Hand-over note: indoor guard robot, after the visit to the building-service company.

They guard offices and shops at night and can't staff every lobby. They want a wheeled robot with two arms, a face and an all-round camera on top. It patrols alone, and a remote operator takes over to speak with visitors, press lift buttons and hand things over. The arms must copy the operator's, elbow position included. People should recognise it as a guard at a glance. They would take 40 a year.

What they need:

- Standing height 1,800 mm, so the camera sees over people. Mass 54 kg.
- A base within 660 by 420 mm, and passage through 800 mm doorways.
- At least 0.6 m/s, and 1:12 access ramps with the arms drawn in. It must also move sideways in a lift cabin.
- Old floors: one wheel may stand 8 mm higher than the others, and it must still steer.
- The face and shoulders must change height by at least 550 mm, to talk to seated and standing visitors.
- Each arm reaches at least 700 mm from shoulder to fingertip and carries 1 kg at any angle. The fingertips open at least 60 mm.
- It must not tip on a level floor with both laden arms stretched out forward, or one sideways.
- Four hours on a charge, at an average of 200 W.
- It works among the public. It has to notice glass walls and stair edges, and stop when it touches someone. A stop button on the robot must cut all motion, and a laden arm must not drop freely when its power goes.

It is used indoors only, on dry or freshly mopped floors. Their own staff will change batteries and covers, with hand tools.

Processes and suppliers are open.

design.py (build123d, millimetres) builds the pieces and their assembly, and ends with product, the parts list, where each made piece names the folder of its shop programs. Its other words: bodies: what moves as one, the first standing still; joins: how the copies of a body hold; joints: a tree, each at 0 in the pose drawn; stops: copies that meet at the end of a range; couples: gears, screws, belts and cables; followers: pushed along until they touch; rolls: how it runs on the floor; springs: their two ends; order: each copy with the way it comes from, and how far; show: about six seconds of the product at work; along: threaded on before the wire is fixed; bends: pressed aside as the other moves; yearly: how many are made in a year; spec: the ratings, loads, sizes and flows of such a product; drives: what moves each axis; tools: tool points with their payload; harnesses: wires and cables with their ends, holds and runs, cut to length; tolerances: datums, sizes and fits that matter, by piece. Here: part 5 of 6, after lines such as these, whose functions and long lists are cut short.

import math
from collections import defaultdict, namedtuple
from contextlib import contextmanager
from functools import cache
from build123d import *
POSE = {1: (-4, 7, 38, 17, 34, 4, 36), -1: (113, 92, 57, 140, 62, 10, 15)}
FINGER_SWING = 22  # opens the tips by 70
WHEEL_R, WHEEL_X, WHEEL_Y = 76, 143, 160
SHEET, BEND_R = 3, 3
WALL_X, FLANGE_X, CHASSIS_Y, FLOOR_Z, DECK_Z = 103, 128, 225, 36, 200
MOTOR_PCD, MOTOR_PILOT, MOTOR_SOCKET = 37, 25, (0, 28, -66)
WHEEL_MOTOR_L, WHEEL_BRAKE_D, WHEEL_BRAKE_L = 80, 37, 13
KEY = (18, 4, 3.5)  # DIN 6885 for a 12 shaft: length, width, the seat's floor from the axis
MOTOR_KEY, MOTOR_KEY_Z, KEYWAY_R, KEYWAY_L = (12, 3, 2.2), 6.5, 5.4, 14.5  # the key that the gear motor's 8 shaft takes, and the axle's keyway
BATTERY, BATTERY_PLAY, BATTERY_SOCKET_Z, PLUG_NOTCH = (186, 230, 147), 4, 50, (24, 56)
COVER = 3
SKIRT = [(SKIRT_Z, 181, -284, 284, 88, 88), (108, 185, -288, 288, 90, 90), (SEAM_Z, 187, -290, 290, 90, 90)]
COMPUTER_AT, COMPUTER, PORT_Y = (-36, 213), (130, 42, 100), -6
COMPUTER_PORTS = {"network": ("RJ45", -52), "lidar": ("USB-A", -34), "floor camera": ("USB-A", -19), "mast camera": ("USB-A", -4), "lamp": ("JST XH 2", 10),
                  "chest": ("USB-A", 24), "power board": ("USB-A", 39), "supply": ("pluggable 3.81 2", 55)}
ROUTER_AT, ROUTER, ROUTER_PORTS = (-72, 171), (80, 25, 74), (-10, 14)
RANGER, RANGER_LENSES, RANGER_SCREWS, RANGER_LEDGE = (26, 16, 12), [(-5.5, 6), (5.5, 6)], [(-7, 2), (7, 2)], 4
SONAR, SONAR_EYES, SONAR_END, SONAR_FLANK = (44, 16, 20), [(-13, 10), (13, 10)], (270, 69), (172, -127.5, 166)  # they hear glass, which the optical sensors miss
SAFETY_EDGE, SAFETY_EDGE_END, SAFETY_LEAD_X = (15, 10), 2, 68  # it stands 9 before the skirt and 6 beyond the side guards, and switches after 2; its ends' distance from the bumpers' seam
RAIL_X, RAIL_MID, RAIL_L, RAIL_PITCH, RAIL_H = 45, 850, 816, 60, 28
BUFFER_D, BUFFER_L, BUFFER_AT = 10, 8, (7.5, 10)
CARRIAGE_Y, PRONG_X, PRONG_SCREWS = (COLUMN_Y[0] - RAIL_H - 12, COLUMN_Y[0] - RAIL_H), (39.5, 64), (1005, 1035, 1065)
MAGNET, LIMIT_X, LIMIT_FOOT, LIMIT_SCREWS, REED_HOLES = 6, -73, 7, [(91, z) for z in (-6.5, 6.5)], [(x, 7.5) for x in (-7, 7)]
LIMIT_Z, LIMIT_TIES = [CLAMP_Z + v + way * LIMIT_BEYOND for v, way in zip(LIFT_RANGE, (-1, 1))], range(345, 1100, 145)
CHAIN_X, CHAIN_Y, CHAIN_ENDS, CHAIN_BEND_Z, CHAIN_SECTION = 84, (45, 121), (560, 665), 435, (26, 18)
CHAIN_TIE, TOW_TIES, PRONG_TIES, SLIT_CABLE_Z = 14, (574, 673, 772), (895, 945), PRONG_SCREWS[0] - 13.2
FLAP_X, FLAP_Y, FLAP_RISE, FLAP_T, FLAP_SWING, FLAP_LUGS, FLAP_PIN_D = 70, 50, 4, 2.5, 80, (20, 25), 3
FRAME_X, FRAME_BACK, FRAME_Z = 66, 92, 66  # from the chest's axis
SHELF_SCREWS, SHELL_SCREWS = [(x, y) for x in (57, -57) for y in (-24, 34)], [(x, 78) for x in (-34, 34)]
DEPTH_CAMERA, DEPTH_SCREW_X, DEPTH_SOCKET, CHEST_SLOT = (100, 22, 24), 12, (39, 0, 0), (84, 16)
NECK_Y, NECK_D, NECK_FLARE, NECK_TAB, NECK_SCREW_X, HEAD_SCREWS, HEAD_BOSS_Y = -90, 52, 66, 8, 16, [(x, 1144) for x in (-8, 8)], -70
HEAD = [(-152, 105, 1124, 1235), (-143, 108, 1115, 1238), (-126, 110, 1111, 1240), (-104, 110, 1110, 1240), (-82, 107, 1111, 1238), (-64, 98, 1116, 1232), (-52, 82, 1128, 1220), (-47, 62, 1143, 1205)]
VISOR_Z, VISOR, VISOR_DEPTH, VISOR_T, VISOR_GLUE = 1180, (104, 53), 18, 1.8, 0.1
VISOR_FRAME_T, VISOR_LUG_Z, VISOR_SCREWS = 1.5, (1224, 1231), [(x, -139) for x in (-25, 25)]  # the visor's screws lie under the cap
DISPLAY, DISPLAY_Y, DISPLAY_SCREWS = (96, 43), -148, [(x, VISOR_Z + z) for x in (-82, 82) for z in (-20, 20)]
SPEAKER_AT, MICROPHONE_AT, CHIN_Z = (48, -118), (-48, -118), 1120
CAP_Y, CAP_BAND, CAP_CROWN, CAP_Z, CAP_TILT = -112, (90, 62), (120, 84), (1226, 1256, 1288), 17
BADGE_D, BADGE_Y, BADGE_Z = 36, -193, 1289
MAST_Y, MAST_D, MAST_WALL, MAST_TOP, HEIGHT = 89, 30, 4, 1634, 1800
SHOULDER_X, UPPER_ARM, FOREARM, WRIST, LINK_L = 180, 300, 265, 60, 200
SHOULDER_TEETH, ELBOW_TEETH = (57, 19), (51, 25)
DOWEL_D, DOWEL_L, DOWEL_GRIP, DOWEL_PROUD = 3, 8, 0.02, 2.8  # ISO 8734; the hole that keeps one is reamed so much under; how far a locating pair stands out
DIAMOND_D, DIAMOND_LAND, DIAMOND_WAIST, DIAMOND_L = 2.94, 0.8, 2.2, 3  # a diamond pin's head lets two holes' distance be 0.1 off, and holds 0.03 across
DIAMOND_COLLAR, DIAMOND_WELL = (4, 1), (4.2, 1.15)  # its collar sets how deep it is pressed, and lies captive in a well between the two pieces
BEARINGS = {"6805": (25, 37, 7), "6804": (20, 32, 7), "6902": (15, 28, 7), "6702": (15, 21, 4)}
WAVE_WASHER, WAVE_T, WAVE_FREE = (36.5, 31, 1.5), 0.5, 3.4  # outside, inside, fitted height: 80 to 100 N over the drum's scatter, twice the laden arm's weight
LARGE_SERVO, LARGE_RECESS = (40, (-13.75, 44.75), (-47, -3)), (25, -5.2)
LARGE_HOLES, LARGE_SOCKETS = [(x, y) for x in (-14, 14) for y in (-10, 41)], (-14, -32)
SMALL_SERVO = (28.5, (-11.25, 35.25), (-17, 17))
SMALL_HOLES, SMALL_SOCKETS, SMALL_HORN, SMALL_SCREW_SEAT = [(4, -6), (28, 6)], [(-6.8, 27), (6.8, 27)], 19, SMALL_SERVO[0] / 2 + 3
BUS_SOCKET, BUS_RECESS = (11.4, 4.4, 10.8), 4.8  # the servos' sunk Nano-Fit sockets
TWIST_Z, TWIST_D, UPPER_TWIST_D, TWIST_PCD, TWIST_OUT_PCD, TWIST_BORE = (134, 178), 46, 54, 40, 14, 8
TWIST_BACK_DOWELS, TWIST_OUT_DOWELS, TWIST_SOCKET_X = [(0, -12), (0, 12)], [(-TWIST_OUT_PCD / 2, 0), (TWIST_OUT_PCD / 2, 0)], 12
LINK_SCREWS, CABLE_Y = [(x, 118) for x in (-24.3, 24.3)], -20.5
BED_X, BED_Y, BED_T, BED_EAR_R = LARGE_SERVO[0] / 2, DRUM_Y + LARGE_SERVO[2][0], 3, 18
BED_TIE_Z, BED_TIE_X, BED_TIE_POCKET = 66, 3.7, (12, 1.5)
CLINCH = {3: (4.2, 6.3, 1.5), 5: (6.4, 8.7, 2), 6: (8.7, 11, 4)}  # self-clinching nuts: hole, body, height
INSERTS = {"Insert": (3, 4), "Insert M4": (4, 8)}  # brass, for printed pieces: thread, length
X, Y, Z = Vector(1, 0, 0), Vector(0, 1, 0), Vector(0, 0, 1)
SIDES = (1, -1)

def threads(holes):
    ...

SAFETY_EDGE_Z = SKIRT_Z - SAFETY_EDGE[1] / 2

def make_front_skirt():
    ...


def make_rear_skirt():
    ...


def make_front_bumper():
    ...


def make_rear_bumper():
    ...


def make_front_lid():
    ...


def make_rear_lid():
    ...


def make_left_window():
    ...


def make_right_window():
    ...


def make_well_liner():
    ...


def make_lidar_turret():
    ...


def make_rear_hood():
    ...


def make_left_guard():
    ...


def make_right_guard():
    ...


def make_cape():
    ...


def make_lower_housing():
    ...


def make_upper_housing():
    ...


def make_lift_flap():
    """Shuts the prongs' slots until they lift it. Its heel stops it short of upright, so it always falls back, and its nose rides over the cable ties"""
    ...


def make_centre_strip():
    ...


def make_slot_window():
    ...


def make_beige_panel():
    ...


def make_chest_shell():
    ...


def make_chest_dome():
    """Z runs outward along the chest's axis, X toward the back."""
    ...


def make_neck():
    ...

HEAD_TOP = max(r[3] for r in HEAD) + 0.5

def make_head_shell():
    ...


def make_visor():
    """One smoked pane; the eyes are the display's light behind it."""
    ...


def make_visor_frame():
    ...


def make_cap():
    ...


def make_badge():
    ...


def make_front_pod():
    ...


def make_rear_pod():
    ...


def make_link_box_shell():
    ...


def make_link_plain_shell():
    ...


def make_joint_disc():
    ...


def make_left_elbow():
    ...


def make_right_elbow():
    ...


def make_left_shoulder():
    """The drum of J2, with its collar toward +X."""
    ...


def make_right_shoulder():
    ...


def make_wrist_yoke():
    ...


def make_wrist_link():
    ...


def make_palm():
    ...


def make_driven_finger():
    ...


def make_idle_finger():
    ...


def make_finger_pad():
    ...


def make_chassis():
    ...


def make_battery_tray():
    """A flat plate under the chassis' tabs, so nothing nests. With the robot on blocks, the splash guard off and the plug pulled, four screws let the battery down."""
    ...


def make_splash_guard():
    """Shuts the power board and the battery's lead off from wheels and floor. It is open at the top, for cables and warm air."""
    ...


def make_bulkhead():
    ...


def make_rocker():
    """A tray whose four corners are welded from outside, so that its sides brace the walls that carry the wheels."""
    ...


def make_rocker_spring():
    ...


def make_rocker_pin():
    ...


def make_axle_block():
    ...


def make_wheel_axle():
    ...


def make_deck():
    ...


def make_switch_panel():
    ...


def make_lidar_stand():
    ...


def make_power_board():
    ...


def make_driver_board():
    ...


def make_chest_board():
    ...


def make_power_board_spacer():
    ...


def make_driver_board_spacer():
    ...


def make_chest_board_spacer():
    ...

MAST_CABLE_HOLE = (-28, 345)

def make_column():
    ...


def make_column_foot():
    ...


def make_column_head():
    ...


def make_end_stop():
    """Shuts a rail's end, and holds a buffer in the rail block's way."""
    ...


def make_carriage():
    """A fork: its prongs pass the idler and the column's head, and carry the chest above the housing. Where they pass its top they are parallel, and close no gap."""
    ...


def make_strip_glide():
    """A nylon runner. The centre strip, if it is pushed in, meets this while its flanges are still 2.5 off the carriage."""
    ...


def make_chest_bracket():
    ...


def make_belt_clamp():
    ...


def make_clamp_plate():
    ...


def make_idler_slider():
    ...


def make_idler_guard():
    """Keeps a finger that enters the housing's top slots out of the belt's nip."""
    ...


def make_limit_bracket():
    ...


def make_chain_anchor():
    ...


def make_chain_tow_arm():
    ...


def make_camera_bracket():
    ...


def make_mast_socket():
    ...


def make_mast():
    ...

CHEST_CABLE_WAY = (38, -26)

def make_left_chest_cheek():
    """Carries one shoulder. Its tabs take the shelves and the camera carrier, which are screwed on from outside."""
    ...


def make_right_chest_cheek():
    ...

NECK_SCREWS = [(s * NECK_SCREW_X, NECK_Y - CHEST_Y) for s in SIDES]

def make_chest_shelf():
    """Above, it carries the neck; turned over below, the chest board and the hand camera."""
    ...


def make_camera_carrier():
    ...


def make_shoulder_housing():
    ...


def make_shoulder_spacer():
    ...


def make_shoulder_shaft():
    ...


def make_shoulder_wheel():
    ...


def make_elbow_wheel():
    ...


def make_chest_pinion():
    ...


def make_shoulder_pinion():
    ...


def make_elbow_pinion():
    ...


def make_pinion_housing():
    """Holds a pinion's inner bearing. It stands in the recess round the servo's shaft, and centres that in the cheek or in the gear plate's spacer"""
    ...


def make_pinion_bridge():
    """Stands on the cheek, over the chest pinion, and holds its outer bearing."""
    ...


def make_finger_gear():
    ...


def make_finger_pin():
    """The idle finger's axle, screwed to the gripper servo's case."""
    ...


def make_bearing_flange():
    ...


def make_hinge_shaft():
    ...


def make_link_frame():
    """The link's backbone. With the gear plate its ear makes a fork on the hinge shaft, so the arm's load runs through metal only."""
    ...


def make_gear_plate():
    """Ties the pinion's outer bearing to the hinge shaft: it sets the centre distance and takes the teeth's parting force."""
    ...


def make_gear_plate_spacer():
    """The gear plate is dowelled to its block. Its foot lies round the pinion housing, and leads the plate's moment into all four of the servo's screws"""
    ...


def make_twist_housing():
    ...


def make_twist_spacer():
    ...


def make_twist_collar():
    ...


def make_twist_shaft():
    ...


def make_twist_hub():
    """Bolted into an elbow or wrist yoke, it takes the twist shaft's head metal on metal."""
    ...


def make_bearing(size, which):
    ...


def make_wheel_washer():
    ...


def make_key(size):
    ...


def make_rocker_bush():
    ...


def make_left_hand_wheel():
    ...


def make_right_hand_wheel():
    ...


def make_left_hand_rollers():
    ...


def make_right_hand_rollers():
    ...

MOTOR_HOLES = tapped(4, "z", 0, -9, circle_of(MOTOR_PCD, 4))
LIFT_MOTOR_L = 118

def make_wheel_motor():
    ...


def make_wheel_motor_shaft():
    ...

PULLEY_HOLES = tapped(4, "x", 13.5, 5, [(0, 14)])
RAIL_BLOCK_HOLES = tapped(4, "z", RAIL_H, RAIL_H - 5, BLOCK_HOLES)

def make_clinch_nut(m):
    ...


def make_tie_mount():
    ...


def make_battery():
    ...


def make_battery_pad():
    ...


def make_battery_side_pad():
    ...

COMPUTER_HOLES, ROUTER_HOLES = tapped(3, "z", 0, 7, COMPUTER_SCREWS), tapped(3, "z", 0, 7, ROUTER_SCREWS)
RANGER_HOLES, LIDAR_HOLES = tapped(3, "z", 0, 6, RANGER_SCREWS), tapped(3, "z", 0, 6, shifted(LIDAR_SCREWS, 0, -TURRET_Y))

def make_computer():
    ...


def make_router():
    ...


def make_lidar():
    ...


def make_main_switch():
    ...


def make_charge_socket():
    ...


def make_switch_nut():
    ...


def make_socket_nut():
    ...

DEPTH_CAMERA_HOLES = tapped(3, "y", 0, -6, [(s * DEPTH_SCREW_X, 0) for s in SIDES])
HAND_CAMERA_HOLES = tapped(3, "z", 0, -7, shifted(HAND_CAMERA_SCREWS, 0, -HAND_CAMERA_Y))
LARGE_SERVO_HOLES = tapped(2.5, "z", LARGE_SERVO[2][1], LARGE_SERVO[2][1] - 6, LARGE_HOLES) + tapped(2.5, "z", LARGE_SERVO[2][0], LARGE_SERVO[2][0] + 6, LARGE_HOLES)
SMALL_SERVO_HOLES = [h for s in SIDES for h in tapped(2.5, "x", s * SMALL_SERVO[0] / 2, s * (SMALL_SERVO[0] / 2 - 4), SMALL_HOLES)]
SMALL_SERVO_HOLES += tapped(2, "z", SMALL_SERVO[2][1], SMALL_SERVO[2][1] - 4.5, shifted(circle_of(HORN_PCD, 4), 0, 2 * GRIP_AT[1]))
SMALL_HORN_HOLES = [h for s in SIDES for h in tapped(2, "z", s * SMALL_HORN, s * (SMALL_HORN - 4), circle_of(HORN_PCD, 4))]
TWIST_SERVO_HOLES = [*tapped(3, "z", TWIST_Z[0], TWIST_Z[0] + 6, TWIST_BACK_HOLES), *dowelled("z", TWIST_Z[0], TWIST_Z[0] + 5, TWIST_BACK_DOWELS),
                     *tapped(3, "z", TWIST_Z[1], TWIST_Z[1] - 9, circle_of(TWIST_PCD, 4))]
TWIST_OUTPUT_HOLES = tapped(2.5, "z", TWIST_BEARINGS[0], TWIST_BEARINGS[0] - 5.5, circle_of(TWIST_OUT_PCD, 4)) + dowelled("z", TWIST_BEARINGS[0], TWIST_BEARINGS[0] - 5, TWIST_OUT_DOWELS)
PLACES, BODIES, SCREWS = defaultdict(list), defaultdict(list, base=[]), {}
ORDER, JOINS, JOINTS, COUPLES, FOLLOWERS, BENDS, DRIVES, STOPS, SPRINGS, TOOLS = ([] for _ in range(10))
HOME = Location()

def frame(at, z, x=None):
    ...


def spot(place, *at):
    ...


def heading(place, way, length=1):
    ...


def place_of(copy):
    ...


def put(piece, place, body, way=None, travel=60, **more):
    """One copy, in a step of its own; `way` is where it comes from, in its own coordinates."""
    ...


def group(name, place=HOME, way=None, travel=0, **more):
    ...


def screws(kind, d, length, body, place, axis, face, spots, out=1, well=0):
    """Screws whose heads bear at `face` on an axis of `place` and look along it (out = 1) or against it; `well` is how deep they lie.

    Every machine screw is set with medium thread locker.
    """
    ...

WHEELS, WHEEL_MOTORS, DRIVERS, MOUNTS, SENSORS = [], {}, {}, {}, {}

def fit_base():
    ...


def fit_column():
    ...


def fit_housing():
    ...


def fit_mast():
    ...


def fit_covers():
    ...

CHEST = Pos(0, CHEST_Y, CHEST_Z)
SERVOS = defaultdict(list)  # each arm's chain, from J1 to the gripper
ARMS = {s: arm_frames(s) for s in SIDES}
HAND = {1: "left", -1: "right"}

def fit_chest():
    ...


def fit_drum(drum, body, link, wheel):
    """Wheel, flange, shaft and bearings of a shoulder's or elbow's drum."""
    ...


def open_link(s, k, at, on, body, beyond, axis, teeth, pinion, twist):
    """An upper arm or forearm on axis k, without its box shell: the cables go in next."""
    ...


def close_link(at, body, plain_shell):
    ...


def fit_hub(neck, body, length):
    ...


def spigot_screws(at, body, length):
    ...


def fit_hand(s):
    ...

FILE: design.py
def fit_arm(s):
    arm, (shoulder, upper, elbow, fore, yoke) = ARMS[s], (f"{HAND[s]} {n}" for n in ("shoulder", "upper arm", "elbow", "forearm", "yoke"))
    socket = arm.elbow * Rot(0, 0, 90 - 90 * s)
    upper_shell = open_link(s, 2, arm.upper, shoulder, upper, elbow, Y * -s, SHOULDER_TEETH, "Shoulder pinion", socket * Pos(0, 0, -UPPER_ARM))
    with group(elbow, arm.elbow, Z, 40):
        drum = put(elbow.capitalize(), arm.elbow, elbow)
        fit_hub(drum, elbow, UPPER_ARM)
        fit_drum(drum, elbow, fore, "Elbow wheel")
    spigot_screws(socket, elbow, UPPER_ARM)
    fore_shell = open_link(s, 4, arm.fore, elbow, fore, yoke, Y * s, ELBOW_TEETH, "Elbow pinion", arm.yoke * Pos(0, 0, -FOREARM))
    fit_hand(s)
    close_link(arm.upper, upper, upper_shell)
    close_link(arm.fore, fore, fore_shell)


def fit_head():
    put("Neck", HOME, "carriage", Z)
    screws("Cap", 3, 8, "carriage", CHEST, "z", FRAME_Z + 4, NECK_SCREWS)
    with group("head", HOME, Z, 60):
        put("Head shell", HOME, "carriage")
        for name, at in (("Speaker", SPEAKER_AT), ("Microphone", MICROPHONE_AT)):
            JOINS.append([put(name, Pos(*at, CHIN_Z), "carriage", path=[[0, 0, 40], [0, -70, 0]]), "Head shell-1", "glue"])
    screws("Tapping", 3.5, 19, "carriage", HOME, "y", HEAD_BOSS_Y - NECK_TAB, HEAD_SCREWS, -1)
    face = frame((0, DISPLAY_Y, VISOR_Z), -Y, X)
    put("Display", face, "carriage", Z, 30)
    screws("Tapping", 2.9, 9.5, "carriage", HOME, "y", DISPLAY_Y - 2, DISPLAY_SCREWS, -1)
    with group("visor", HOME, -Y, 30):
        bezel = put("Visor frame", HOME, "carriage")
        JOINS.append([put("Visor", frame((0, HEAD[0][0] - VISOR_FRAME_T - VISOR_GLUE, VISOR_Z), -Y, X), "carriage", Z, 20), bezel, "glue"])
    screws("Tapping", 2.9, 9.5, "carriage", HOME, "z", VISOR_LUG_Z[1] + COVER, VISOR_SCREWS, well=5)
    put("Chest shell", CHEST, "carriage", -Y, 200)
    for s in SIDES:
        screws("Button", 3, 8, "carriage", CHEST, "z", s * (FRAME_Z + COVER), SHELL_SCREWS, s, well=20)
    JOINS.append([put("Cap pad", Pos(0, CAP_Y, HEAD_TOP), "carriage", Z, 20), "Head shell-1", "glue"])
    with group("cap", HOME, Z, 60):
        put("Cap", HOME, "carriage")
        JOINS.append([put("Badge", frame((0, BADGE_Y, BADGE_Z), -Y, X), "carriage", Z, 30), "Cap-1", "glue"])
    JOINS.append(["Cap-1", "Cap pad-1", "glue"])  # the pad is two halves that hook together, so the cap peels off


fit_base()
fit_column()
fit_housing()
fit_mast()
fit_covers()
fit_chest()
fit_arm(1)
fit_arm(-1)
fit_head()


# ================================================================ Wiring
# BAT   25.6 V: battery lead to power board J1, then two 15 A fuses, each ahead of 16 A relays. The charge socket feeds in through a diode and a 7.5 A fuse, so its pins are dead.
# +24V  behind K1, which the main switch pulls in.
#   +24C  3 A: computer and router, by the trunk from J6.
#   +24L  2 A: stop circuit, controller, chest board (5 V 2 A: cameras, face, sound), and on the sixth wire of both buses the driver boards' logic, which so keeps its counts through a stop.
#   +24A  10 A behind K4 and K5 in series: trunk from J5 through the energy chain to the chest board, with a return of its own, then 5 A for each arm's chain of eight servos with their
#         own drivers and encoders; an arm with its payload draws 4 A in the worst pose. Dropped, K5 shorts the rail through 1 ohm: the motors brake, and a laden arm sinks at about 15 degrees a second.
# +24M  behind K2 and K3 in series.
#   +24F  7.5 A: front bus from J3 to the two front driver boards.
#   +24R  10 A: trunk from J4 to the lift's driver board, which reads the two limit switches on its sensor pins, and on to the two rear driver boards.
#         Each driver board has its own motor lead, with three phases and the Hall encoder, and releases that motor's brake by the brake lead.
#         Each wheel's board reads its corner's range sensor, and the front ones the flanks' sonars; the left front and right rear ones read their bumper's sensors and safety edge.
# +24B  2 A, from between K2 and K3, on the fifth wire of both buses: the five spring-applied brakes. A motor that is driven by its load can't feed it.
# One contact of the stop button (trunk, J7) feeds the coils of K2 and K4, the other those of K3 and K5: all drives lose their power at once. The controller drops the four too, when a
# safety edge is pressed or the computer or a servo doesn't answer, and after any stop it leaves them off until the operator resets it.
# USB from the computer: power board, chest board, LiDAR, floor camera and mast camera.

HARNESSES = []
POWER, CHEST_PCB = "Power board-1", "Chest board-1"


def header(board, ref, **more):
    return {"board": board, "ref": ref, **more}


def socket(on, by, at, out, row=X, **more):
    """A socket or terminal of a bought unit, in the unit's own coordinates."""
    return {"on": on, "by": by, "at": spot(place_of(on), *at), "out": heading(place_of(on), out), "row": heading(place_of(on), row), **more}


def tie(on, at, along, **more):
    return {"tie": on, "at": spot(place_of(on), *at), "along": heading(place_of(on), along), **more}


def clip(on, at, along):
    return {"by": on, "at": spot(place_of(on), *at), "along": heading(place_of(on), along)}


def mounted(key, d):
    return tie(MOUNTS[key], (0, 0, 4.1 + d / 2), X)


def points(place, *spots):
    return [spot(place, *at) for at in spots]


def wires(start, end, rows):
    return [[net, f"{start}.{a}", f"{end}.{b}", size, amps] for net, a, b, size, amps in rows]


def usb(start, end, data="D", amps=0.4, d=3.2):
    cores = [("+5V", "red 0.14 mm2", amps), (f"{data}-", "white", 0.01), (f"{data}+", "green", 0.01), ("GND", "black 0.14 mm2", amps)]
    return {"kind": "4x0.08 screened high-flex USB cable", "d": d, "from": start, "to": end, "cores": [[net, str(k), str(k), colour, a] for k, (net, colour, a) in enumerate(cores, 1)][not amps:]}


def lead(name, after, a, b, via, rows=(), holds=None, cover="twisted", cables=()):
    """A harness of one run, from end a to end b."""
    HARNESSES.append({"name": name, "after": after, "ends": {"a": a, "b": b}, "holds": holds or {}, "runs": [{"via": ["a", *via, "b"], **({"cover": cover} if rows else {})}],
                      "wires": wires("a", "b", rows), "cables": list(cables)})


def drive_bus(rail, amps):
    return [(rail, 1, 1, "AWG18 silicone red", amps), ("GND", 2, 2, "AWG18 silicone black", amps), ("A", 3, 3, "AWG22 yellow", 0.05), ("B", 4, 4, "AWG22 blue", 0.05),
            ("+24B", 5, 5, "AWG22 ETFE flex orange", 0.5), ("+24L", 6, 6, "AWG22 ETFE flex grey", 0.25)]


def motor_wires(amps):
    colours = ("yellow", "green", "blue", "red", "white", "grey", "violet", "black")
    return [(net, k, k, f"AWG{20 if k < 4 else 26} silicone {colour}", amps if k < 4 else 0.02) for k, (net, colour) in enumerate(zip("U V W +5V H1 H2 H3 GND".split(), colours), 1)]


def port(name):
    by, x = COMPUTER_PORTS[name]
    return socket("Computer-1", by, (x, PORT_Y, COMPUTER[2]), Z, Y, keyed="labelled")


BRAKE_WIRES = [("+24B", 1, 1, "AWG24 red", 0.16), ("BRAKE", 2, 2, "AWG24 black", 0.16)]
SENSOR_WIRES = [(net, pin, pin, f"AWG26 {colour}", 0.12) for pin, (net, colour) in enumerate((("+5V", "red"), ("GND", "black"), ("SDA", "white"), ("SCL", "green")), 1)]


def sensor_socket(key, way):
    size = SONAR if "Sonar" in SENSORS[key] else RANGER
    return socket(SENSORS[key], "JST GH 4", (way * 6, size[1] / 2, size[2] / 2), Y, keyed="either socket will do")


def wire_bumpers():
    for s in SIDES:
        lead(f"{HAND[s].title()} sonar lead", SENSORS["flank", s], sensor_socket((s, -1), s), sensor_socket(("flank", s), -s), [140, [s * 122, -208, 184], [s * 130, -150, 178]], SENSOR_WIRES)
    lead("Front sonar lead", SENSORS["edge"], sensor_socket("edge", -1), sensor_socket(("sonar", -1), 1), [65, [25, -236, 82]], SENSOR_WIRES)
    for way, end, sensor, down, across, out in ((-1, "front", "edge", [130, [68, -212, 120], [64, -192, 60]], [60, [60, -232, 62]], 75),
                                                (1, "rear", ("sonar", 1), [75, [-60, 198, 132]], [90, [-36, 226, 74]], 105)):
        HARNESSES.append({
            "name": f"{end.title()} bumper", "after": f"@{end} skirt",
            "ends": {"board": header(DRIVERS[-way, way], "J6"), "sensor": sensor_socket(sensor, 1),
                     "edge": socket(SENSORS["contact", way], "lead", (SAFETY_LEAD_X, SKIRT[0][2], SAFETY_EDGE_Z), Y)},
            "holds": {"tie": mounted(f"{end} bumper", 2.8)},
            "runs": [["board", *down, "tie"], ["tie", *across, "sensor"], ["tie", out, [-way * SAFETY_LEAD_X, way * 255, SAFETY_EDGE_Z], "edge"]],
            "wires": wires("board", "sensor", SENSOR_WIRES) + wires("board", "edge", [("EDGE", 5, 1, "AWG26 brown", 0.001), ("GND", 6, 2, "AWG26 blue", 0.001)])})


def wire_drives():
    lead("Battery lead", "@battery", socket("Battery-1", "XT60", (BATTERY[0] / 2, 0, BATTERY_SOCKET_Z - FLOOR_Z - SHEET), X, Y), header(POWER, "J1"), [150, [145, -10, 56], [162, -42, 85]],
         [("GND", 1, 1, "AWG12 silicone black", 22), ("BAT", 2, 2, "AWG12 silicone red", 22)], cover="bonded")
    for (s, way), motor in WHEEL_MOTORS.items():
        board, corner = DRIVERS[s, way], f"{HAND[s].title()} {'rear' if way > 0 else 'front'}"
        lead(f"{corner} motor lead", "Rocker pin-1", header(board, "J3"), socket(motor, "Micro-Fit 2x4", MOTOR_SOCKET, Y),
             [70, [s * 50, way * WHEEL_Y - 12 * (way < 0), 133]], motor_wires(2.1))
        lead(f"{corner} brake lead", "Rocker pin-1", header(board, "J4"), socket(motor, "lead", (0, WHEEL_BRAKE_D / 2, -WHEEL_MOTOR_L - WHEEL_BRAKE_L / 2), Y),
             [125 if s == way == -1 else 105, spot(place_of(board), -18, -22, 45), [s * 20, way * WHEEL_Y + s * 5, 124]], BRAKE_WIRES)
        around = [190, [s * 62, 165, 140], [s * 60, 200, 150], [s * 84, 236, 162]] if way > 0 else [135 if s > 0 else 165, [s * 72, -214, 124], [s * 84, -238, 152]]
        lead(f"{corner} range sensor lead", f"@{'rear' if way > 0 else 'front'} skirt", header(board, "J5"), sensor_socket((s, way), s * way), [*around, [s * 108, way * 232, 178]], SENSOR_WIRES)
    lead("Front bus", MOUNTS["forward"], header(POWER, "J3", keyed="labelled"), header(DRIVERS[1, -1], "J1"),
         [200, [150, 36, 165], [144, 10, 212], [116, -28, 216], "deck", 165, [76, -135, 216], [46, -168, 198]], drive_bus("+24F>+24M", 4.2), {"deck": mounted("forward", 5)})
    lead("Front link", "Rocker pin-1", header(DRIVERS[1, -1], "J2"), header(DRIVERS[-1, -1], "J1"), [160, [0, -199, 166]], drive_bus("+24M", 2.1))
    lead("Rear bus", "@deck", header(DRIVERS["lift"], "J1"), header(DRIVERS[1, 1], "J1"), [180, [44, 204, 246], [18, 178, 230], [16, 172, 196], [45, 172, 176]], drive_bus("+24M", 4.2))
    lead("Rear link", "Rocker pin-1", header(DRIVERS[1, 1], "J2"), header(DRIVERS[-1, 1], "J1"), [160, [0, 147, 166]], drive_bus("+24M", 2.1))
    back = (0, 0, -LIFT_MOTOR_L)
    lead("Lift motor lead", "@column", header(DRIVERS["lift"], "J3"), socket("Lift motor-1", "Micro-Fit 2x4", back, -Z), [240, [66, 185, 320], [35, 212, 392]], motor_wires(2.5))
    lead("Brake lead", "@column", header(DRIVERS["lift"], "J4"), socket("Lift motor-1", "lead", (0, -15, back[2]), -Z), [210, [50, 182, 310], [22, 198, 372]], BRAKE_WIRES)
    span = LIMIT_TIES.step + 1
    HARNESSES.append({
        "name": "Limit switches", "after": "@column",
        "ends": {"board": header(DRIVERS["lift"], "J5"), **{end: socket(f"Limit switch-{k}", "lead", (-11.5, 0, 3), -X, Y) for k, end in enumerate(("low", "high"), 1)}},
        "holds": {key: mounted(key, 2.2) for key in MOUNTS if "limit" in key},
        "runs": [["board", 128, [70, 156, 250], [25, 134, 261], "limit 0", 120, [-50, 129, 285], [-64, 123, 318], "limit 1", span, "limit 2"], ["limit 2", 116, [-72, 66, 503], "low"],
                 ["limit 2", *(v for k in range(3, 7) for v in (span, f"limit {k}")), 139, [-72, 66, 1111], "high"]],
        "wires": [w for end, net, pin, colour in (("low", "SDA", 3, "white"), ("high", "SCL", 4, "green"))
                  for w in wires("board", end, [(net, pin, 1, f"AWG28 {colour}", 0.001), ("GND", 2, 2, "AWG28 black", 0.001)])]})


def wire_trunk():
    ends = {**{name: header(POWER, ref, keyed="labelled") for name, ref in (("panel", "J2"), ("drives", "J4"), ("chest", "J5"), ("supply", "J6"), ("stop", "J7"), ("host", "J8"))},
            "switch": socket("Main switch-1", "solder", (0, 0, -22), -Z, pitch=6), "charge": socket("Charge socket-1", "solder", (0, 0, -14), -Z, pitch=6),
            "lift": header(DRIVERS["lift"], "J2"), "computer": port("supply"), "usb1": port("power board"), "usb2": port("chest"),
            "router": socket("Router-1", "Micro-Fit 2x2", (ROUTER_PORTS[1], 0, ROUTER[2]), Z),
            "button": socket("Stop button-1", "JST XH 4", (0, 0, -32), -Z, after="@cape"),
            "feed": header(CHEST_PCB, "J1", after="@lower shelf", fitted_in_place=True), "hub": header(CHEST_PCB, "J2", after="@lower shelf", fitted_in_place=True)}
    fork = lambda at, along: {"at": list(at), "along": list(along)}
    holds = {"board": fork((158, 30, 188), Z), "deck": mounted("trunk", 11), "rear": fork((124, 168, 258), (0, 0.5, 1)), "top": fork((80, 152, 300), -X), "ports": fork((36, 172, 352), (-0.3, 0.3, 1)),
             **{key: mounted(key, 7.4) for key in MOUNTS if "column" in key}, "anchor": tie("Chain anchor-1", (CHAIN_X, CHAIN_Y[1], CHAIN_ENDS[1] + CHAIN_TIE), -Z),
             **{f"tow {k}": tie("Chain tow arm-1", (CHAIN_X, CHAIN_Y[0], z), -Z) for k, z in enumerate(TOW_TIES, 1)},
             **{f"prong {k}": tie("Carriage-1", (PRONG_X[0] - 3.3, CARRIAGE_Y[1] + 3, z), Z) for k, z in enumerate(PRONG_TIES, 1)},
             "slit": tie("Chest bracket-1", (CHEST_CABLE_WAY[0], 11, SLIT_CABLE_Z), Y, after="@chest bracket"), "inside": fork(spot(CHEST, 10, 62, -16), (-0.5, -1, 0))}
    runs = [[name, length, "board"] for name, length in (("panel", 105), ("drives", 75), ("chest", 70), ("supply", 85), ("stop", 70), ("host", 125))]
    runs += [{"via": ["board", 95, [150, 50, 222], "deck", 105, [134, 140, 222], "rear"], "cover": "spiral"},
             ["rear", 115, [105, 200, 278], "lift"], ["rear", 135, [110, 205, 290], [88, 222, 268], "charge"], ["rear", 145, [95, 200, 298], [58, 216, 272], "switch"], ["rear", 70, "top"], ["top", 75, "ports"],
             ["ports", 95, [24, 196, 366], "computer"], ["ports", 110, [14, 196, 380], "usb1"], ["ports", 130, [4, 196, 386], "usb2"], ["ports", 148, [0, 176, 366], [-50, 171, 335], "router"],
             {"via": ["top", 75, [45, 136, 304], "column 1", 117, "column 2", 117, "column 3", 117, "column 4"], "cover": "braid"},
             ["column 4", 142, "column 5", 160, [14, 132, 875], [0, 150, 890], [0, 166, 918], "button"], ["column 4", 100, [60, 130, 711], "anchor"],
             {"via": ["anchor", 502, [CHAIN_X, sum(CHAIN_Y) / 2, CHAIN_BEND_Z - (CHAIN_Y[1] - CHAIN_Y[0]) / 2], "tow 1"], "chain": True},
             ["tow 1", 99, "tow 2", 99, "tow 3", 150, [76, 36, 828], [58, 31, 847], [41, 31, 851], [36, 30, 866], "prong 1", 50.5, "prong 2", 60, [36, 28, 972], [36, 24, 986], "slit", 65, spot(CHEST, 34, 80, -20), "inside"], ["inside", 30, "feed"], ["inside", 45, "hub"]]
    rows = wires("drives", "lift", drive_bus("+24R>+24M", 6.7))
    rows += wires("panel", "charge", [("CHARGE", 1, 1, "AWG18 silicone red", 5), ("GND", 2, 2, "AWG18 silicone black", 5)])
    rows += wires("panel", "switch", [("SWITCH", 3, 1, "AWG22 orange", 0.05), ("SWITCHED", 4, 2, "AWG22 brown", 0.05)])
    rows += wires("supply", "computer", [("+24C", 1, 1, "AWG22 red", 1), ("GND", 2, 2, "AWG22 black", 1)])
    rows += wires("supply", "router", [("+24C", 3, 1, "AWG22 red", 0.25), ("GND", 4, 2, "AWG22 black", 0.25)])
    rows += wires("stop", "button", [(net, a, b, f"AWG24 {colour}", 0.02) for b, (net, a, colour) in enumerate((("+24L", 1, "orange"), ("STOP1", 2, "white"), ("+24L", 4, "orange"), ("STOP2", 5, "grey")), 1)])
    rows += wires("chest", "feed", [("+24A", 1, 1, "AWG16 ETFE flex red", 8), ("GND>RETURN", 2, 2, "AWG16 ETFE flex black", 8),
                                    ("+24L", 4, 3, "AWG22 ETFE flex orange", 0.4), ("GND", 5, 4, "AWG22 ETFE flex black", 0.4)])
    HARNESSES.append({"name": "Trunk", "after": "@column", "ends": ends, "holds": holds, "runs": runs, "wires": rows, "cables": [usb("usb1", "host", amps=0), usb("usb2", "hub", amps=0)]})


def wire_sensors():
    ready = lambda kind, d, amps: [{"kind": kind, "d": d, "from": "a", "to": "b", "amps": amps}]
    lead("Ethernet lead", "@deck", port("network"), socket("Router-1", "RJ45", (ROUTER_PORTS[0], 0, ROUTER[2]), Z), [135, [-92, 200, 358], [-84, 162, 345]], cables=ready("Cat6 slim patch cable", 3.6, 0))
    lead("LiDAR lead", MOUNTS["lidar back"], socket("Lidar-1", "lead", (0, 0, 0), -Z), port("lidar"),
         [100, [0, -195, 208], [0, -170, 208], "lidar front", 148, "lidar side", 132, [-132, 20, 210], "lidar back", 305, [-132, 150, 230], [-116, 205, 310], [-92, 218, 372]],
         holds={key: mounted(key, 3) for key in MOUNTS if "lidar" in key}, cables=ready("USB cable", 3, 0.4))
    lead("Floor camera lead", "@column", socket("Depth camera-1", "USB-C", DEPTH_SOCKET, Y, exit=[-1, 0, 0]), port("floor camera"),
         [110, [-50, 40, 282], "column", 180, [-66, 135, 300], [-62, 165, 355]], holds={"column": mounted("camera", 3.2)}, cables=ready("USB cable", 3.2, 0.4))
    HARNESSES.append({
        "name": "Mast", "after": "Rear pod-1",
        "ends": {"usb": port("mast camera"), "gpio": port("lamp"), "camera": socket("Mast camera-1", "JST GH 4", (0, 0, -11), -Z, after="Mast camera-1"),
                 "lamp": socket("Status lamp-1", "JST PH 2", (0, 0, -14), -Z)},
        "holds": {"fork": {"at": [MAST_CABLE_HOLE[0], 165, MAST_CABLE_HOLE[1] + 6], "along": [0, -1, 0]}, "gland": clip("Cable gland-1", (0, 0, 3), Z),
                  "pod": tie("Rear pod-1", (0, 0.8, 1700.5), Z), "top": {"at": [0, MAST_Y, 1660], "along": [0, 0, 1]}},
        "runs": [["usb", 57, "fork"], ["gpio", 70, "fork"], ["fork", 40, "gland", 1380, [-34, 92, 375], [-32, 89, 440], [0, MAST_Y, 1230], "top", 42, "pod", 47, "camera"], ["top", 80, [22, 84, 1668], [14, 72, 1648], "lamp"]],
        "wires": wires("gpio", "lamp", [("LAMP", 1, 1, "AWG26 white", 0.02), ("GND", 2, 2, "AWG26 black", 0.02)]), "cables": [usb("usb", "camera")]})
    lead("Depth camera lead", "@depth camera", header(CHEST_PCB, "J3"), socket("Depth camera-2", "USB-C", DEPTH_SOCKET, Y, exit=[0, 0, -1], after="Depth camera-2"), [80, spot(CHEST, 34, -30, -42)], cables=[usb("a", "b", "DEPTH", d=2.8)])
    lead("Hand camera lead", CHEST_PCB, header(CHEST_PCB, "J4"), socket("Hand camera-1", "JST GH 4", (0, 0, 0), Z), [55, spot(CHEST, 4, -12, -36)],
         [(net, k, k, f"AWG28 {colour}", 0.16) for k, (net, colour) in enumerate((("+5V", "red"), ("HAND-", "white"), ("HAND+", "green"), ("GND", "black")), 1)])
    HARNESSES.append({
        "name": "Head", "after": "@upper shelf",
        "ends": {"board": header(CHEST_PCB, "J7"), "face": socket("Display-1", "JST PH 3", (0, 0, -7), -Z),
                 "speaker": socket("Speaker-1", "solder", (0, 0, 6), Z, pitch=6, after="@head"), "microphone": socket("Microphone-1", "solder", (0, 0, 4.5), Z, pitch=3, after="@head")},
        "holds": {"neck": {**tie("Neck-1", (0, HEAD_BOSS_Y - NECK_TAB - 1.7, CHIN_Z + 12), Z), "after": "Neck-1"}},
        "runs": [["board", 180, spot(CHEST, 0, 24, 10), spot(CHEST, 0, 12, 66), "neck"], ["neck", 150, [0, -80, 1200], [0, -112, 1205], "face"],
                 ["neck", 105, [28, -100, 1160], "speaker"], ["neck", 105, [-28, -100, 1160], "microphone"]],
        "wires": [*wires("board", "face", [("+5V", 1, 1, "AWG26 red", 0.4), ("GND", 2, 2, "AWG26 black", 0.4), ("TX", 3, 3, "AWG26 yellow", 0.01)]),
                  *wires("board", "speaker", [("SPK+", 4, 1, "AWG26 orange", 0.35), ("SPK-", 5, 2, "AWG26 brown", 0.35)]),
                  *wires("board", "microphone", [("MIC", 6, 1, "AWG26 white", 0.001), ("GND", 7, 2, "AWG26 grey", 0.001)])]})


def wire_arm(s):
    """The servos' daisy chain: through each hollow shaft, across each hinge close to its axis, and in open loops round the wrist."""
    arm, side, (j1, j2, j3, j4, j5, j6, j7, grip) = ARMS[s], HAND[s].upper(), SERVOS[s]
    shoulder, elbow, yoke = f"{side.title()} shoulder-1", f"{side.title()} elbow-1", f"Wrist yoke-{SIDES.index(s) + 1}"
    plug = lambda on, at, out, row: socket(on, "Nano-Fit 1x4", Vector(at) - out * BUS_RECESS, out, row, fitted_in_place=True, keyed="either socket will do")
    large = lambda on, k: plug(on, (0, LARGE_SERVO[1][1], LARGE_SOCKETS[k]), Y, X)
    twist = lambda on, way: plug(on, (way * TWIST_SOCKET_X, 0, TWIST_Z[0]), -Z, Y)
    small = lambda on, way: plug(on, (*SMALL_SOCKETS[way > 0], SMALL_SERVO[2][0]), -Z, X)

    def hop(name, after, a, b, via, amps, holds=None):
        rows = [("RETURN>GND" if "board" in a else "GND", 1, 1, "AWG22 ETFE flex black", amps), (side, 2, 2, "AWG22 ETFE flex grey", amps),
                (f"A_{side}", 3, 3, "AWG26 ETFE flex black", 0.05), (f"B_{side}", 4, 4, "AWG26 ETFE flex grey", 0.05)]
        lead(f"{side.title()} {name} lead", after, a, b, via, rows, holds)

    hop("J1", "@lower shelf", header(CHEST_PCB, "J5" if s > 0 else "J6", keyed="labelled"), large(j1, 0), [140, *points(CHEST, (s * 38, 29, 0), (s * 52, 30, 44), (s * 55, 45, 57))], 4)
    for k, (name, drum, source, servo, twister, link) in enumerate((("upper arm", shoulder, j1, j2, j3, arm.upper), ("forearm", elbow, j2, j4, j5, arm.fore))):
        mounted_drum, drives, bed = f"@{HAND[s]} elbow" if k else "@depth camera", f"@{HAND[s]} {name} drives", f"Link frame-{2 * SIDES.index(s) + k + 1}"
        holds = {"link": tie(bed, (0, BED_Y - BED_T - 1.6, BED_TIE_Z), Z, after=drives)}
        if k == 0:
            holds.update(chest=tie("Camera carrier-1", (s * 17, -0.6, 0), X, after=mounted_drum), drum=tie(drum, (s * 58, -5, 7.8), X))
            via = [110, *points(CHEST, (s * 26, 52, 58), (s * 12, 30, 35), (s * 7, 8, 8)), "chest", 115, "drum", 133, *points(arm.shoulder, (s * 18, -4, 16))]
        else:
            holds.update(drum=clip(drum, (-s * 17, -4, -52), Z))
            via = [155, *points(arm.upper, (0, 0, 140), (0, 0, 205)), "drum", 135, *points(arm.elbow, (-s * 12, -4, -28), (s * 14, -8, -4))]
        hop(f"J{3 + 2 * k}", drum, {**large(source, 1), "after": mounted_drum}, {**twist(twister, -s), "after": drives}, [*via, "link", 78, *points(link, (0, CABLE_Y, 100), (-s * 2, -16.5, 112), (-s * 7, -9, 118))], 3.5 - 1.3 * k, holds)
        hop(f"J{2 + 2 * k}", servo, twist(twister, s), large(servo, 0), [38], 3 - 1.1 * k)
    hand = f"@{HAND[s]} hand"
    hop("J6", yoke, {**large(j4, 1), "after": hand}, small(j6, 1), [135, *points(arm.fore, (0, 0, 140), (0, 0, 205)), "yoke", 98, *points(arm.yoke, (2, 40, -30), (5, 38, 15))], 0.8, {"yoke": clip(yoke, (0, 23, -44.4), Y)})
    hop("J7", hand, small(j6, -1), small(j7, 1), [112, *points(arm.wrist, (-20, 36, 30), (-42, 22, 50), (-40, 12, 76))], 0.5)
    hop("gripper", hand, small(j7, -1), small(grip, 1), [56, *points(arm.palm, (-36, -8, 42))], 0.3)


wire_drives()
wire_bumpers()
wire_trunk()
wire_sensors()
wire_arm(1)
wire_arm(-1)

# ================================================================ Bill of materials

WHITE, SILVER, BEIGE, TAUPE, CHARCOAL, BLACK = "#f3efe9 paint", "#a9a2a2 paint", "#d2b886 plastic", "#75666a paint", "#2b272c paint", "#141416 paint"
STEEL, SHEET_ALU, ALU, HARD_ALU = "mild steel S235", "aluminium 5052-H32", "aluminium 6061-T6", "aluminium 7075-T6"
MADE = [
    ("PA12", WHITE, "Front skirt, Rear skirt, Front lid, Rear lid, Lidar turret, Left guard, Right guard, Cape, Chest shell, Head shell, Link box shell, Link plain shell, Joint disc, "
                    "Left shoulder, Right shoulder, Left elbow, Right elbow, Wrist yoke, Wrist link, Palm, Driven finger, Idle finger"),
    ("PA12", TAUPE, "Lower housing, Upper housing, Lift flap, Well liner"),
    ("PA12", SILVER, "Chest dome"),
    ("PA12", CHARCOAL, "Cap, Neck, Front pod, Rear pod"),
    ("PA12", BLACK, "Front bumper, Rear bumper, Rear hood, Visor frame"),
    ("PA12", "dark grey plastic", "Lidar stand, Power board spacer, Driver board spacer, Chest board spacer, Chain anchor, Chain tow arm, Camera bracket, Camera carrier, Idler guard, Limit bracket, "
                                  "Strip glide, Splash guard"),
    ("resin", "#1c191c plastic", "Left window, Right window"),
    ("PC", "#07080e plastic", "Visor"),
    ("acrylic", "#121212 plastic", "Slot window"),
    ("ABS", BEIGE, "Beige panel"),
    ("rubber NBR", "black rubber", "Finger pad"),
    (STEEL, BLACK, "Chassis, Battery tray, Rocker, Deck"),
    (STEEL, "zinc steel", "Bulkhead, Clamp plate"),
    ("structural steel S355", "zinc steel", "Chest bracket, Left chest cheek, Right chest cheek, Idler slider"),
    ("steel C45", "blackened steel", "Wheel axle, Rocker pin"),
    ("case-hardening steel 16MnCr5", "blackened steel", "Finger gear, Chest pinion, Shoulder pinion, Elbow pinion, Shoulder wheel, Elbow wheel"),
    ("spring steel", "blackened steel", "Rocker spring"),
    (SHEET_ALU, "aluminium", "Switch panel, Chest shelf"),
    (SHEET_ALU, "#ddd5d0 paint", "Centre strip"),
    ("aluminium 6063-T6", "aluminium", "Column"),
    ("aluminium 6063-T6", WHITE, "Mast"),
    (ALU, "aluminium", "Axle block, Column foot, Column head, Carriage, Belt clamp, Mast socket, Shoulder housing, Shoulder spacer, Bearing flange, Twist housing, Twist spacer, Twist collar, "
                       "Twist hub, Link frame, Gear plate, Gear plate spacer, Pinion bridge, Pinion housing, End stop"),
    (HARD_ALU, "aluminium", "Shoulder shaft, Hinge shaft, Twist shaft"),
    ("brass C360", "brass", "Badge, Finger pin"),
    ("FR4", "green plastic", "Power board, Driver board, Chest board"),
]


def unit(name, material, finish, grams, holes=(), **more):
    return {"bought": name, "material": material, "finish": finish, "grams": grams, **({"threads": threads(holes)} if holes else {}), **more}


def thread(male, d, pitch, z0, z1):
    return [{"male": male, "d": d, "pitch": pitch, "from": [0, 0, z0], "to": [0, 0, z1]}]


LARGE = "brushless bus servo 24 V 26 W, RS-485, steel gears 330:1, 6.5 N m rated, 13 N m peak, 28 rpm, battery-free multi-turn absolute encoder, serrated shaft with removable horn, 40 x 58.5 x 44"
SMALL = "bus servo 24 V 6 W, RS-485, steel gears 680:1, 2.5 N m rated, 6.4 N m stall, 16 rpm, 12-bit absolute encoder, with idler, 28.5 x 46.5 x 34"
TWIST = "hollow-shaft bus servo 24 V 16 W, RS-485, size 11 strain wave gear 100:1, 5 N m rated, 11 N m peak, 20 rpm, absolute encoder, 46 x 46"
UPPER_TWIST = "hollow-shaft bus servo 24 V 25 W, RS-485, size 14 strain wave gear 100:1, 7.8 N m rated, 18 N m peak, 20 rpm, absolute encoder, 54 x 46"
WHEEL_MOTOR = "brushless planetary gear motor 45 mm, 24 V 50 W, 43:1, 90 rpm, 3.5 N m, keyed shaft, Hall encoder, spring-applied brake 0.04 N m"
LIFT_MOTOR = "brushless planetary gear motor 45 mm, 24 V 60 W, 43:1, 90 rpm, 4.2 N m, Hall encoder, spring-applied brake"
IDLER = "timing idler pulley HTD 5M, 24 teeth, 15 mm belt, on two ball bearings, bore 6"
PINION_BEARING = "shielded deep groove ball bearing 6702, 15 x 21 x 4, 0.94 kN dynamic, 0.58 kN static"
GUIDE = f"profile rail and carriage 15, standard, {RAIL_L} long, 11.4 kN"
LAMP = "LED pilot lamp 16 mm with its nut, white, 5 V 0.1 W, JST PH socket"
STOP = "short one-piece emergency stop button 22 mm, 40 mm head, twist release, 2 NC 30 V 3 A, JST XH socket"
BOUGHT = {
    "Large servo": unit(LARGE, "aluminium", "black plastic", 252, LARGE_SERVO_HOLES),
    "Large servo shaft": unit(LARGE, "steel", "steel", 11),
    "Small servo": unit(SMALL, "aluminium", "black plastic", 88, SMALL_SERVO_HOLES),

    "Small servo horn": unit(SMALL, "aluminium", "aluminium", 6, SMALL_HORN_HOLES),
    "Twist servo": unit(TWIST, "aluminium", "black plastic", 210, TWIST_SERVO_HOLES),
    "Twist servo output": unit(TWIST, "steel", "steel", 25, TWIST_OUTPUT_HOLES),
    "Upper twist servo": unit(UPPER_TWIST, "aluminium", "black plastic", 305, TWIST_SERVO_HOLES),
    "Upper twist servo output": unit(UPPER_TWIST, "steel", "steel", 25, TWIST_OUTPUT_HOLES),
    "Wheel motor": unit(WHEEL_MOTOR, "steel", "steel", 590, MOTOR_HOLES),
    "Wheel motor shaft": unit(WHEEL_MOTOR, "steel", "steel", 15),
    "Lift motor": unit(LIFT_MOTOR, "steel", "steel", 800, MOTOR_HOLES),
    "Lift motor shaft": unit(LIFT_MOTOR, "steel", "steel", 45),
    **{f"{hand} hand wheel": unit(f"mecanum wheel 152 x 50, {hand.lower()} hand, 12 rollers, bore 12 with keyway, 30 kg", "aluminium", "aluminium", 380) for hand in ("Left", "Right")},
    **{f"{hand} hand rollers": unit(f"mecanum wheel 152 x 50, {hand.lower()} hand, 12 rollers, bore 12 with keyway, 30 kg", "polyurethane", "black rubber", 270) for hand in ("Left", "Right")},
    **{f"Bearing {size} {which}": {"bought": f"BEARING {size}"} for size in BEARINGS if size != "6702" for which in ("inner", "outer")},
    "Bearing 6702 inner": unit(PINION_BEARING, "bearing steel", "ground steel", 1.2),
    "Bearing 6702 outer": unit(PINION_BEARING, "bearing steel", "ground steel", 2.2),
    "Rail": unit(GUIDE, "bearing steel", "ground steel", 1160),
    "Rail block": unit(GUIDE, "bearing steel", "ground steel", 180, RAIL_BLOCK_HOLES),
    "Lift buffer": unit(f"rubber buffer {BUFFER_D} x {BUFFER_L}, M4 stud", "rubber", "black rubber", 2, threads=thread(True, 4, 0.7, 0, -8)),
    "Lift pulley": unit("flanged timing pulley, round-tooth 5 mm, 24 teeth, for a 15 belt, hub 27, bore 12 with keyway", "aluminium 6061", "aluminium", 59, PULLEY_HOLES),
    "Idler pulley": unit(IDLER, "aluminium 6061", "aluminium", 55),
    "Idler hub": unit(IDLER, "bearing steel", "steel", 14),
    "Lift belt": unit("timing belt round-tooth 5 mm, 15 wide, steel cords, endless, 1780 long, 356 teeth", "rubber", "black rubber", 105, flexible=True),
    "Energy chain": unit("energy chain 20 x 15 inside, R38, 470 long, with end brackets", "PA6", "black plastic", 150),
    "Slit brush": unit("self-adhesive miniature strip brush, back 5 x 4, nylon bristles 9 long", "PA6", "#ddd5d0 plastic", 16, flexible=True),
    "Flap pin": {"bought": f"ISO2338 {FLAP_PIN_D}x{2 * FLAP_LUGS[1]}"},
    "Tie mount": unit("self-adhesive cable tie mount 16 x 16", "PA6", "white plastic", 0.5),
    "Cable gland": unit("split strain-relief grommet for a 16 hole, cables to 4.5", "rubber", "black rubber", 2),
    "Key": unit("parallel key DIN 6885 A 4 x 4 x 18", "steel", "steel", 2),
    "Motor key": unit("parallel key DIN 6885 A 3 x 3 x 12", "steel", "steel", 0.8),
    "Pinion bush": unit("sintered bronze plain bush 8 x 12 x 3", "sintered bronze", "bronze", 1.3),
    "Hinge shim": unit("shim for a bearing's inner ring 25 x 28 x 1", "steel", "steel", 1),
    "Wave washer": unit(f"wave spring washer for bearing 6805, {WAVE_WASHER[0]} x {WAVE_WASHER[1]} x {WAVE_T}, free height {WAVE_FREE}, 90 N", "spring steel", "bright steel", 1.1, flexible=True),
    "Dowel": unit(f"hardened dowel pin {DOWEL_D} m6 x {DOWEL_L}, steel, ISO 8734", "hardened steel, 60 HRC", "ground steel", 0.44),
    "Diamond pin": unit(f"hardened diamond locating pin, shank {DOWEL_D} m6, collar {DIAMOND_COLLAR[0]} x {DIAMOND_COLLAR[1]}, head {DIAMOND_D} x {DIAMOND_L}, {DOWEL_L} long, steel", "hardened steel, 60 HRC", "ground steel", 0.42),
    "Finger washer": {"bought": "ISO7089 M2"},
    "Circlip": unit("external circlip DIN 471 25 x 1.2", "spring steel", "blackened steel", 2, flexible=True),
    "Wheel washer": unit("large washer ISO 7093 M5", "steel", "zinc steel", 1.5),
    "Rocker bush": unit("flanged plain bush 12 x 14 x 9, flange 20, plastic", "PA6", "dark grey plastic", 0.7),  # sold oversize for an H7 hole; the bulkhead traps its flange
    **{name: {"bought": f"INSERT M{m}x{length}"} for name, (m, length) in INSERTS.items()},
    **{f"Clinch nut M{m}": {"bought": f"CLINCH M{m}"} for m in CLINCH},
    "Magnet": {"bought": f"MAGNET {MAGNET}x{MAGNET}"},
    "Limit switch": unit("flange-mount reed sensor 23 x 14 x 6, normally closed, 100 V 0.25 A, with leads", "PA6", "black plastic", 4),
    "Battery": unit("LiFePO4 battery pack 25.6 V 40 Ah, with BMS protection, thermistor and XT60 socket", "ABS", "#27407a plastic", 9500),
    "Battery pad": unit("self-adhesive EPDM foam pad 26 x 100 x 20", "foam", "black rubber", 7),
    "Battery side pad": unit("self-adhesive EPDM foam strip 14 x 100 x 6", "foam", "black rubber", 1),
    "Computer": unit("fanless computer 12 to 30 V 25 W, five USB sockets, Ethernet, GPIO", "aluminium", "dark grey paint", 650, COMPUTER_HOLES),
    "Router": unit("mobile and wireless LAN router 9 to 30 V 6 W", "aluminium", "dark grey paint", 180, ROUTER_HOLES),
    "Lidar": unit("scanning LiDAR 5 V 2 W, USB, 55 x 55 x 52", "PC", "black plastic", 110, LIDAR_HOLES),
    "Range sensor": unit("infrared time-of-flight range sensor 5 V 0.3 W, I2C with set address, two sockets", "ABS", "black plastic", 7, RANGER_HOLES),
    "Sonar": unit("ultrasonic range sensor 5 V 0.1 W, 30 to 3000 mm, splash-proof, I2C with set address, two sockets", "ABS", "black plastic", 16, RANGER_HOLES),
    "Safety edge": unit(f"self-adhesive safety edge {SAFETY_EDGE[1]} x {SAFETY_EDGE[0]}, 850 long, 24 V 10 mA, with 8k2 end resistor and leads", "rubber EPDM", "black rubber", 85),
    "Depth camera": unit("stereo depth camera 5 V 2 W, USB, 100 x 24 x 22", "aluminium", "black plastic", 72, DEPTH_CAMERA_HOLES),
    "Hand camera": unit("fisheye camera module 5 V 0.8 W, USB", "aluminium", "black plastic", 14, HAND_CAMERA_HOLES),
    "Mast camera": unit("twin fisheye camera, front and rear, 360 degrees, 5 V 2 W, USB", "aluminium", "black plastic", 70),
    "Display": unit("LED matrix face display 5 V 2 W, serial, with its own address on the servos' protocol", "FR4", "#07080c plastic", 88),
    "Speaker": unit("loudspeaker 28 x 6, 8 ohm, 1 W", "steel", "black plastic", 7),
    "Microphone": unit("electret microphone 9.7 x 4.5", "aluminium", "aluminium", 0.8),
    "Cap pad": unit("self-adhesive hook-and-loop pad 35 mm", "fabric", "black rubber", 1),
    "Main switch": unit("latching push switch 19 mm, 36 V 3 A", "stainless steel", "steel", 16, threads=thread(True, 19, 1, 0, -22)),
    "Switch nut": unit("panel nut M19x1", "brass", "steel", 3, threads=thread(False, 19, 1, 0, -3)),
    "Charge socket": unit("circular panel socket GX16, 2 pins, 7 A", "zinc", "steel", 12, threads=thread(True, 16, 1, 0, -14)),
    "Socket nut": unit("panel nut M16x1", "brass", "steel", 3, threads=thread(False, 16, 1, 0, -3)),
    "Status lamp": unit(LAMP, "PC", "#fff6d0 plastic", 6, threads=thread(True, 16, 1, 0, -14)),
    "Lamp nut": unit(LAMP, "brass", "steel", 3, threads=thread(False, 16, 1, 0, -3)),
    "Stop button": unit(STOP, "PA6", "red plastic", 45, threads=thread(True, 22, 1.5, 0, -13)),
    "Stop button nut": unit(STOP, "PA6", "grey plastic", 4, threads=thread(False, 22, 1.5, 0, -6)),
}
NORMS = {"Cap": "ISO4762 M", "Button": "ISO7380 M", "Countersunk": "ISO10642 M", "Set": "ISO4026 M", "Tapping": "TAPPING "}
PIECES = {**{name: {"folder": name.lower().replace(" ", "_"), "material": material, "finish": finish} for material, finish, names in MADE for name in names.split(", ")},
          **BOUGHT, **{name: {"bought": f"{NORMS[kind]}{d}x{length}"} for name, (kind, d, length) in SCREWS.items()}}


def posed(s, *angles):
    return {f"{HAND[s]} J{k}": a - q for k, (a, q) in enumerate(zip(angles, POSE[s]), 1)}


SHOW = [
    {"move": {**posed(-1, 25, 15, 10, 75, 0, 0, 0), **posed(1, 35, 12, 10, 75, 0, -25, 0), "lift": 220, "roll": 300}, "seconds": 2},
    {"move": {"lift": 330, **posed(1, 75, 5, 0, 20, 60, -5, 10), "right gripper": FINGER_SWING}, "seconds": 1},
    {"move": {"lift": 180, **posed(1, 30, 10, 15, 70, 0, -10, 25), **posed(-1, 30, 10, 15, 70, 0, -10, 25), "left gripper": FINGER_SWING, "right gripper": 0}, "seconds": 1.2},
    {"move": {"lift": 0, **posed(1, *POSE[1]), **posed(-1, *POSE[-1]), "left gripper": 0, "roll": 0}, "seconds": 1.8},
]


def copies(piece, shape):
    return [place * shape for place in PLACES[piece]]


if __name__ == "__main__":
    assembly = Compound(children=[
        *copies("Chassis", make_chassis()),  # Chassis
        *copies("Wheel axle", make_wheel_axle()),  # Wheel axle
        *copies("Axle block", make_axle_block()),  # Axle block
        *copies("Bulkhead", make_bulkhead()),  # Bulkhead
        *copies("Driver board spacer", make_driver_board_spacer()),  # Driver board spacer
        *copies("Driver board", make_driver_board()),  # Driver board
        *copies("Rocker", make_rocker()),  # Rocker
        *copies("Rocker spring", make_rocker_spring()),  # Rocker spring
        *copies("Rocker pin", make_rocker_pin()),  # Rocker pin
        *copies("Power board spacer", make_power_board_spacer()),  # Power board spacer
        *copies("Power board", make_power_board()),  # Power board
        *copies("Deck", make_deck()),  # Deck
        *copies("Lidar stand", make_lidar_stand()),  # Lidar stand
        *copies("Switch panel", make_switch_panel()),  # Switch panel
        *copies("Battery tray", make_battery_tray()),  # Battery tray
        *copies("Splash guard", make_splash_guard()),  # Splash guard
        *copies("Column", make_column()),  # Column
        *copies("Column foot", make_column_foot()),  # Column foot
        *copies("Idler slider", make_idler_slider()),  # Idler slider
        *copies("Belt clamp", make_belt_clamp()),  # Belt clamp
        *copies("Clamp plate", make_clamp_plate()),  # Clamp plate
        *copies("Column head", make_column_head()),  # Column head
        *copies("End stop", make_end_stop()),  # End stop
        *copies("Idler guard", make_idler_guard()),  # Idler guard
        *copies("Carriage", make_carriage()),  # Carriage
        *copies("Limit bracket", make_limit_bracket()),  # Limit bracket
        *copies("Chain tow arm", make_chain_tow_arm()),  # Chain tow arm
        *copies("Chain anchor", make_chain_anchor()),  # Chain anchor
        *copies("Camera bracket", make_camera_bracket()),  # Camera bracket
        *copies("Mast socket", make_mast_socket()),  # Mast socket
        *copies("Centre strip", make_centre_strip()),  # Centre strip
        *copies("Slot window", make_slot_window()),  # Slot window
        *copies("Chest bracket", make_chest_bracket()),  # Chest bracket
        *copies("Lower housing", make_lower_housing()),  # Lower housing
        *copies("Upper housing", make_upper_housing()),  # Upper housing
        *copies("Lift flap", make_lift_flap()),  # Lift flap
        *copies("Strip glide", make_strip_glide()),  # Strip glide
        *copies("Beige panel", make_beige_panel()),  # Beige panel
        *copies("Mast", make_mast()),  # Mast
        *copies("Rear pod", make_rear_pod()),  # Rear pod
        *copies("Front pod", make_front_pod()),  # Front pod
        *copies("Front skirt", make_front_skirt()),  # Front skirt
        *copies("Front bumper", make_front_bumper()),  # Front bumper
        *copies("Rear skirt", make_rear_skirt()),  # Rear skirt
        *copies("Rear bumper", make_rear_bumper()),  # Rear bumper
        *copies("Front lid", make_front_lid()),  # Front lid
        *copies("Left window", make_left_window()),  # Left window
        *copies("Right window", make_right_window()),  # Right window
        *copies("Rear lid", make_rear_lid()),  # Rear lid
        *copies("Lidar turret", make_lidar_turret()),  # Lidar turret
        *copies("Well liner", make_well_liner()),  # Well liner
        *copies("Rear hood", make_rear_hood()),  # Rear hood
        *copies("Left guard", make_left_guard()),  # Left guard
        *copies("Right guard", make_right_guard()),  # Right guard
        *copies("Cape", make_cape()),  # Cape
        *copies("Left chest cheek", make_left_chest_cheek()),  # Left chest cheek
        *copies("Right chest cheek", make_right_chest_cheek()),  # Right chest cheek
        *copies("Shoulder housing", make_shoulder_housing()),  # Shoulder housing
        *copies("Shoulder spacer", make_shoulder_spacer()),  # Shoulder spacer
        *copies("Chest pinion", make_chest_pinion()),  # Chest pinion
        *copies("Pinion bridge", make_pinion_bridge()),  # Pinion bridge
        *copies("Chest shelf", make_chest_shelf()),  # Chest shelf
        *copies("Chest board spacer", make_chest_board_spacer()),  # Chest board spacer
        *copies("Chest board", make_chest_board()),  # Chest board
        *copies("Camera carrier", make_camera_carrier()),  # Camera carrier
        *copies("Chest dome", make_chest_dome()),  # Chest dome
        *copies("Left shoulder", make_left_shoulder()),  # Left shoulder
        *copies("Shoulder wheel", make_shoulder_wheel()),  # Shoulder wheel
        *copies("Shoulder shaft", make_shoulder_shaft()),  # Shoulder shaft
        *copies("Bearing flange", make_bearing_flange()),  # Bearing flange
        *copies("Hinge shaft", make_hinge_shaft()),  # Hinge shaft
        *copies("Right shoulder", make_right_shoulder()),  # Right shoulder
        *copies("Link plain shell", make_link_plain_shell()),  # Link plain shell
        *copies("Twist housing", make_twist_housing()),  # Twist housing
        *copies("Twist spacer", make_twist_spacer()),  # Twist spacer
        *copies("Twist collar", make_twist_collar()),  # Twist collar
        *copies("Twist shaft", make_twist_shaft()),  # Twist shaft
        *copies("Link frame", make_link_frame()),  # Link frame
        *copies("Pinion housing", make_pinion_housing()),  # Pinion housing
        *copies("Shoulder pinion", make_shoulder_pinion()),  # Shoulder pinion
        *copies("Gear plate", make_gear_plate()),  # Gear plate
        *copies("Gear plate spacer", make_gear_plate_spacer()),  # Gear plate spacer
        *copies("Twist hub", make_twist_hub()),  # Twist hub
        *copies("Left elbow", make_left_elbow()),  # Left elbow
        *copies("Elbow wheel", make_elbow_wheel()),  # Elbow wheel
        *copies("Elbow pinion", make_elbow_pinion()),  # Elbow pinion
        *copies("Palm", make_palm()),  # Palm
        *copies("Finger gear", make_finger_gear()),  # Finger gear
        *copies("Finger pin", make_finger_pin()),  # Finger pin
        *copies("Driven finger", make_driven_finger()),  # Driven finger
        *copies("Finger pad", make_finger_pad()),  # Finger pad
        *copies("Idle finger", make_idle_finger()),  # Idle finger
        *copies("Wrist link", make_wrist_link()),  # Wrist link
        *copies("Wrist yoke", make_wrist_yoke()),  # Wrist yoke
        *copies("Link box shell", make_link_box_shell()),  # Link box shell
        *copies("Joint disc", make_joint_disc()),  # Joint disc
        *copies("Right elbow", make_right_elbow()),  # Right elbow
        *copies("Chest shell", make_chest_shell()),  # Chest shell
        *copies("Neck", make_neck()),  # Neck
        *copies("Head shell", make_head_shell()),  # Head shell
        *copies("Visor", make_visor()),  # Visor
        *copies("Visor frame", make_visor_frame()),  # Visor frame
        *copies("Cap", make_cap()),  # Cap
        *copies("Badge", make_badge()),  # Badge
        *copies("Clinch nut M5", make_clinch_nut(5)),  # Clinch nut M5
        *copies("Wheel motor", make_wheel_motor()),  # Wheel motor
        *copies("Wheel motor shaft", make_wheel_motor_shaft()),  # Wheel motor shaft
        *copies("Bearing 6902 inner", make_bearing("6902", "inner")),  # Bearing 6902 inner
        *copies("Bearing 6902 outer", make_bearing("6902", "outer")),  # Bearing 6902 outer
        *copies("Key", make_key(KEY)),  # Key
        *copies("Motor key", make_key(MOTOR_KEY)),  # Motor key
        *copies("Right hand wheel", make_right_hand_wheel()),  # Right hand wheel
        *copies("Right hand rollers", make_right_hand_rollers()),  # Right hand rollers
        *copies("Wheel washer", make_wheel_washer()),  # Wheel washer
        *copies("Left hand wheel", make_left_hand_wheel()),  # Left hand wheel
        *copies("Left hand rollers", make_left_hand_rollers()),  # Left hand rollers
        *copies("Rocker bush", make_rocker_bush()),  # Rocker bush
        *copies("Clinch nut M6", make_clinch_nut(6)),  # Clinch nut M6
        *copies("Computer", make_computer()),  # Computer
        *copies("Router", make_router()),  # Router
        *copies("Lidar", make_lidar()),  # Lidar
        *copies("Main switch", make_main_switch()),  # Main switch
        *copies("Switch nut", make_switch_nut()),  # Switch nut
        *copies("Charge socket", make_charge_socket()),  # Charge socket
        *copies("Socket nut", make_socket_nut()),  # Socket nut
        *copies("Battery", make_battery()),  # Battery
        *copies("Battery pad", make_battery_pad()),  # Battery pad
        *copies("Battery side pad", make_battery_side_pad()),  # Battery side pad
        *copies("Tie mount", make_tie_mount()),  # Tie mount
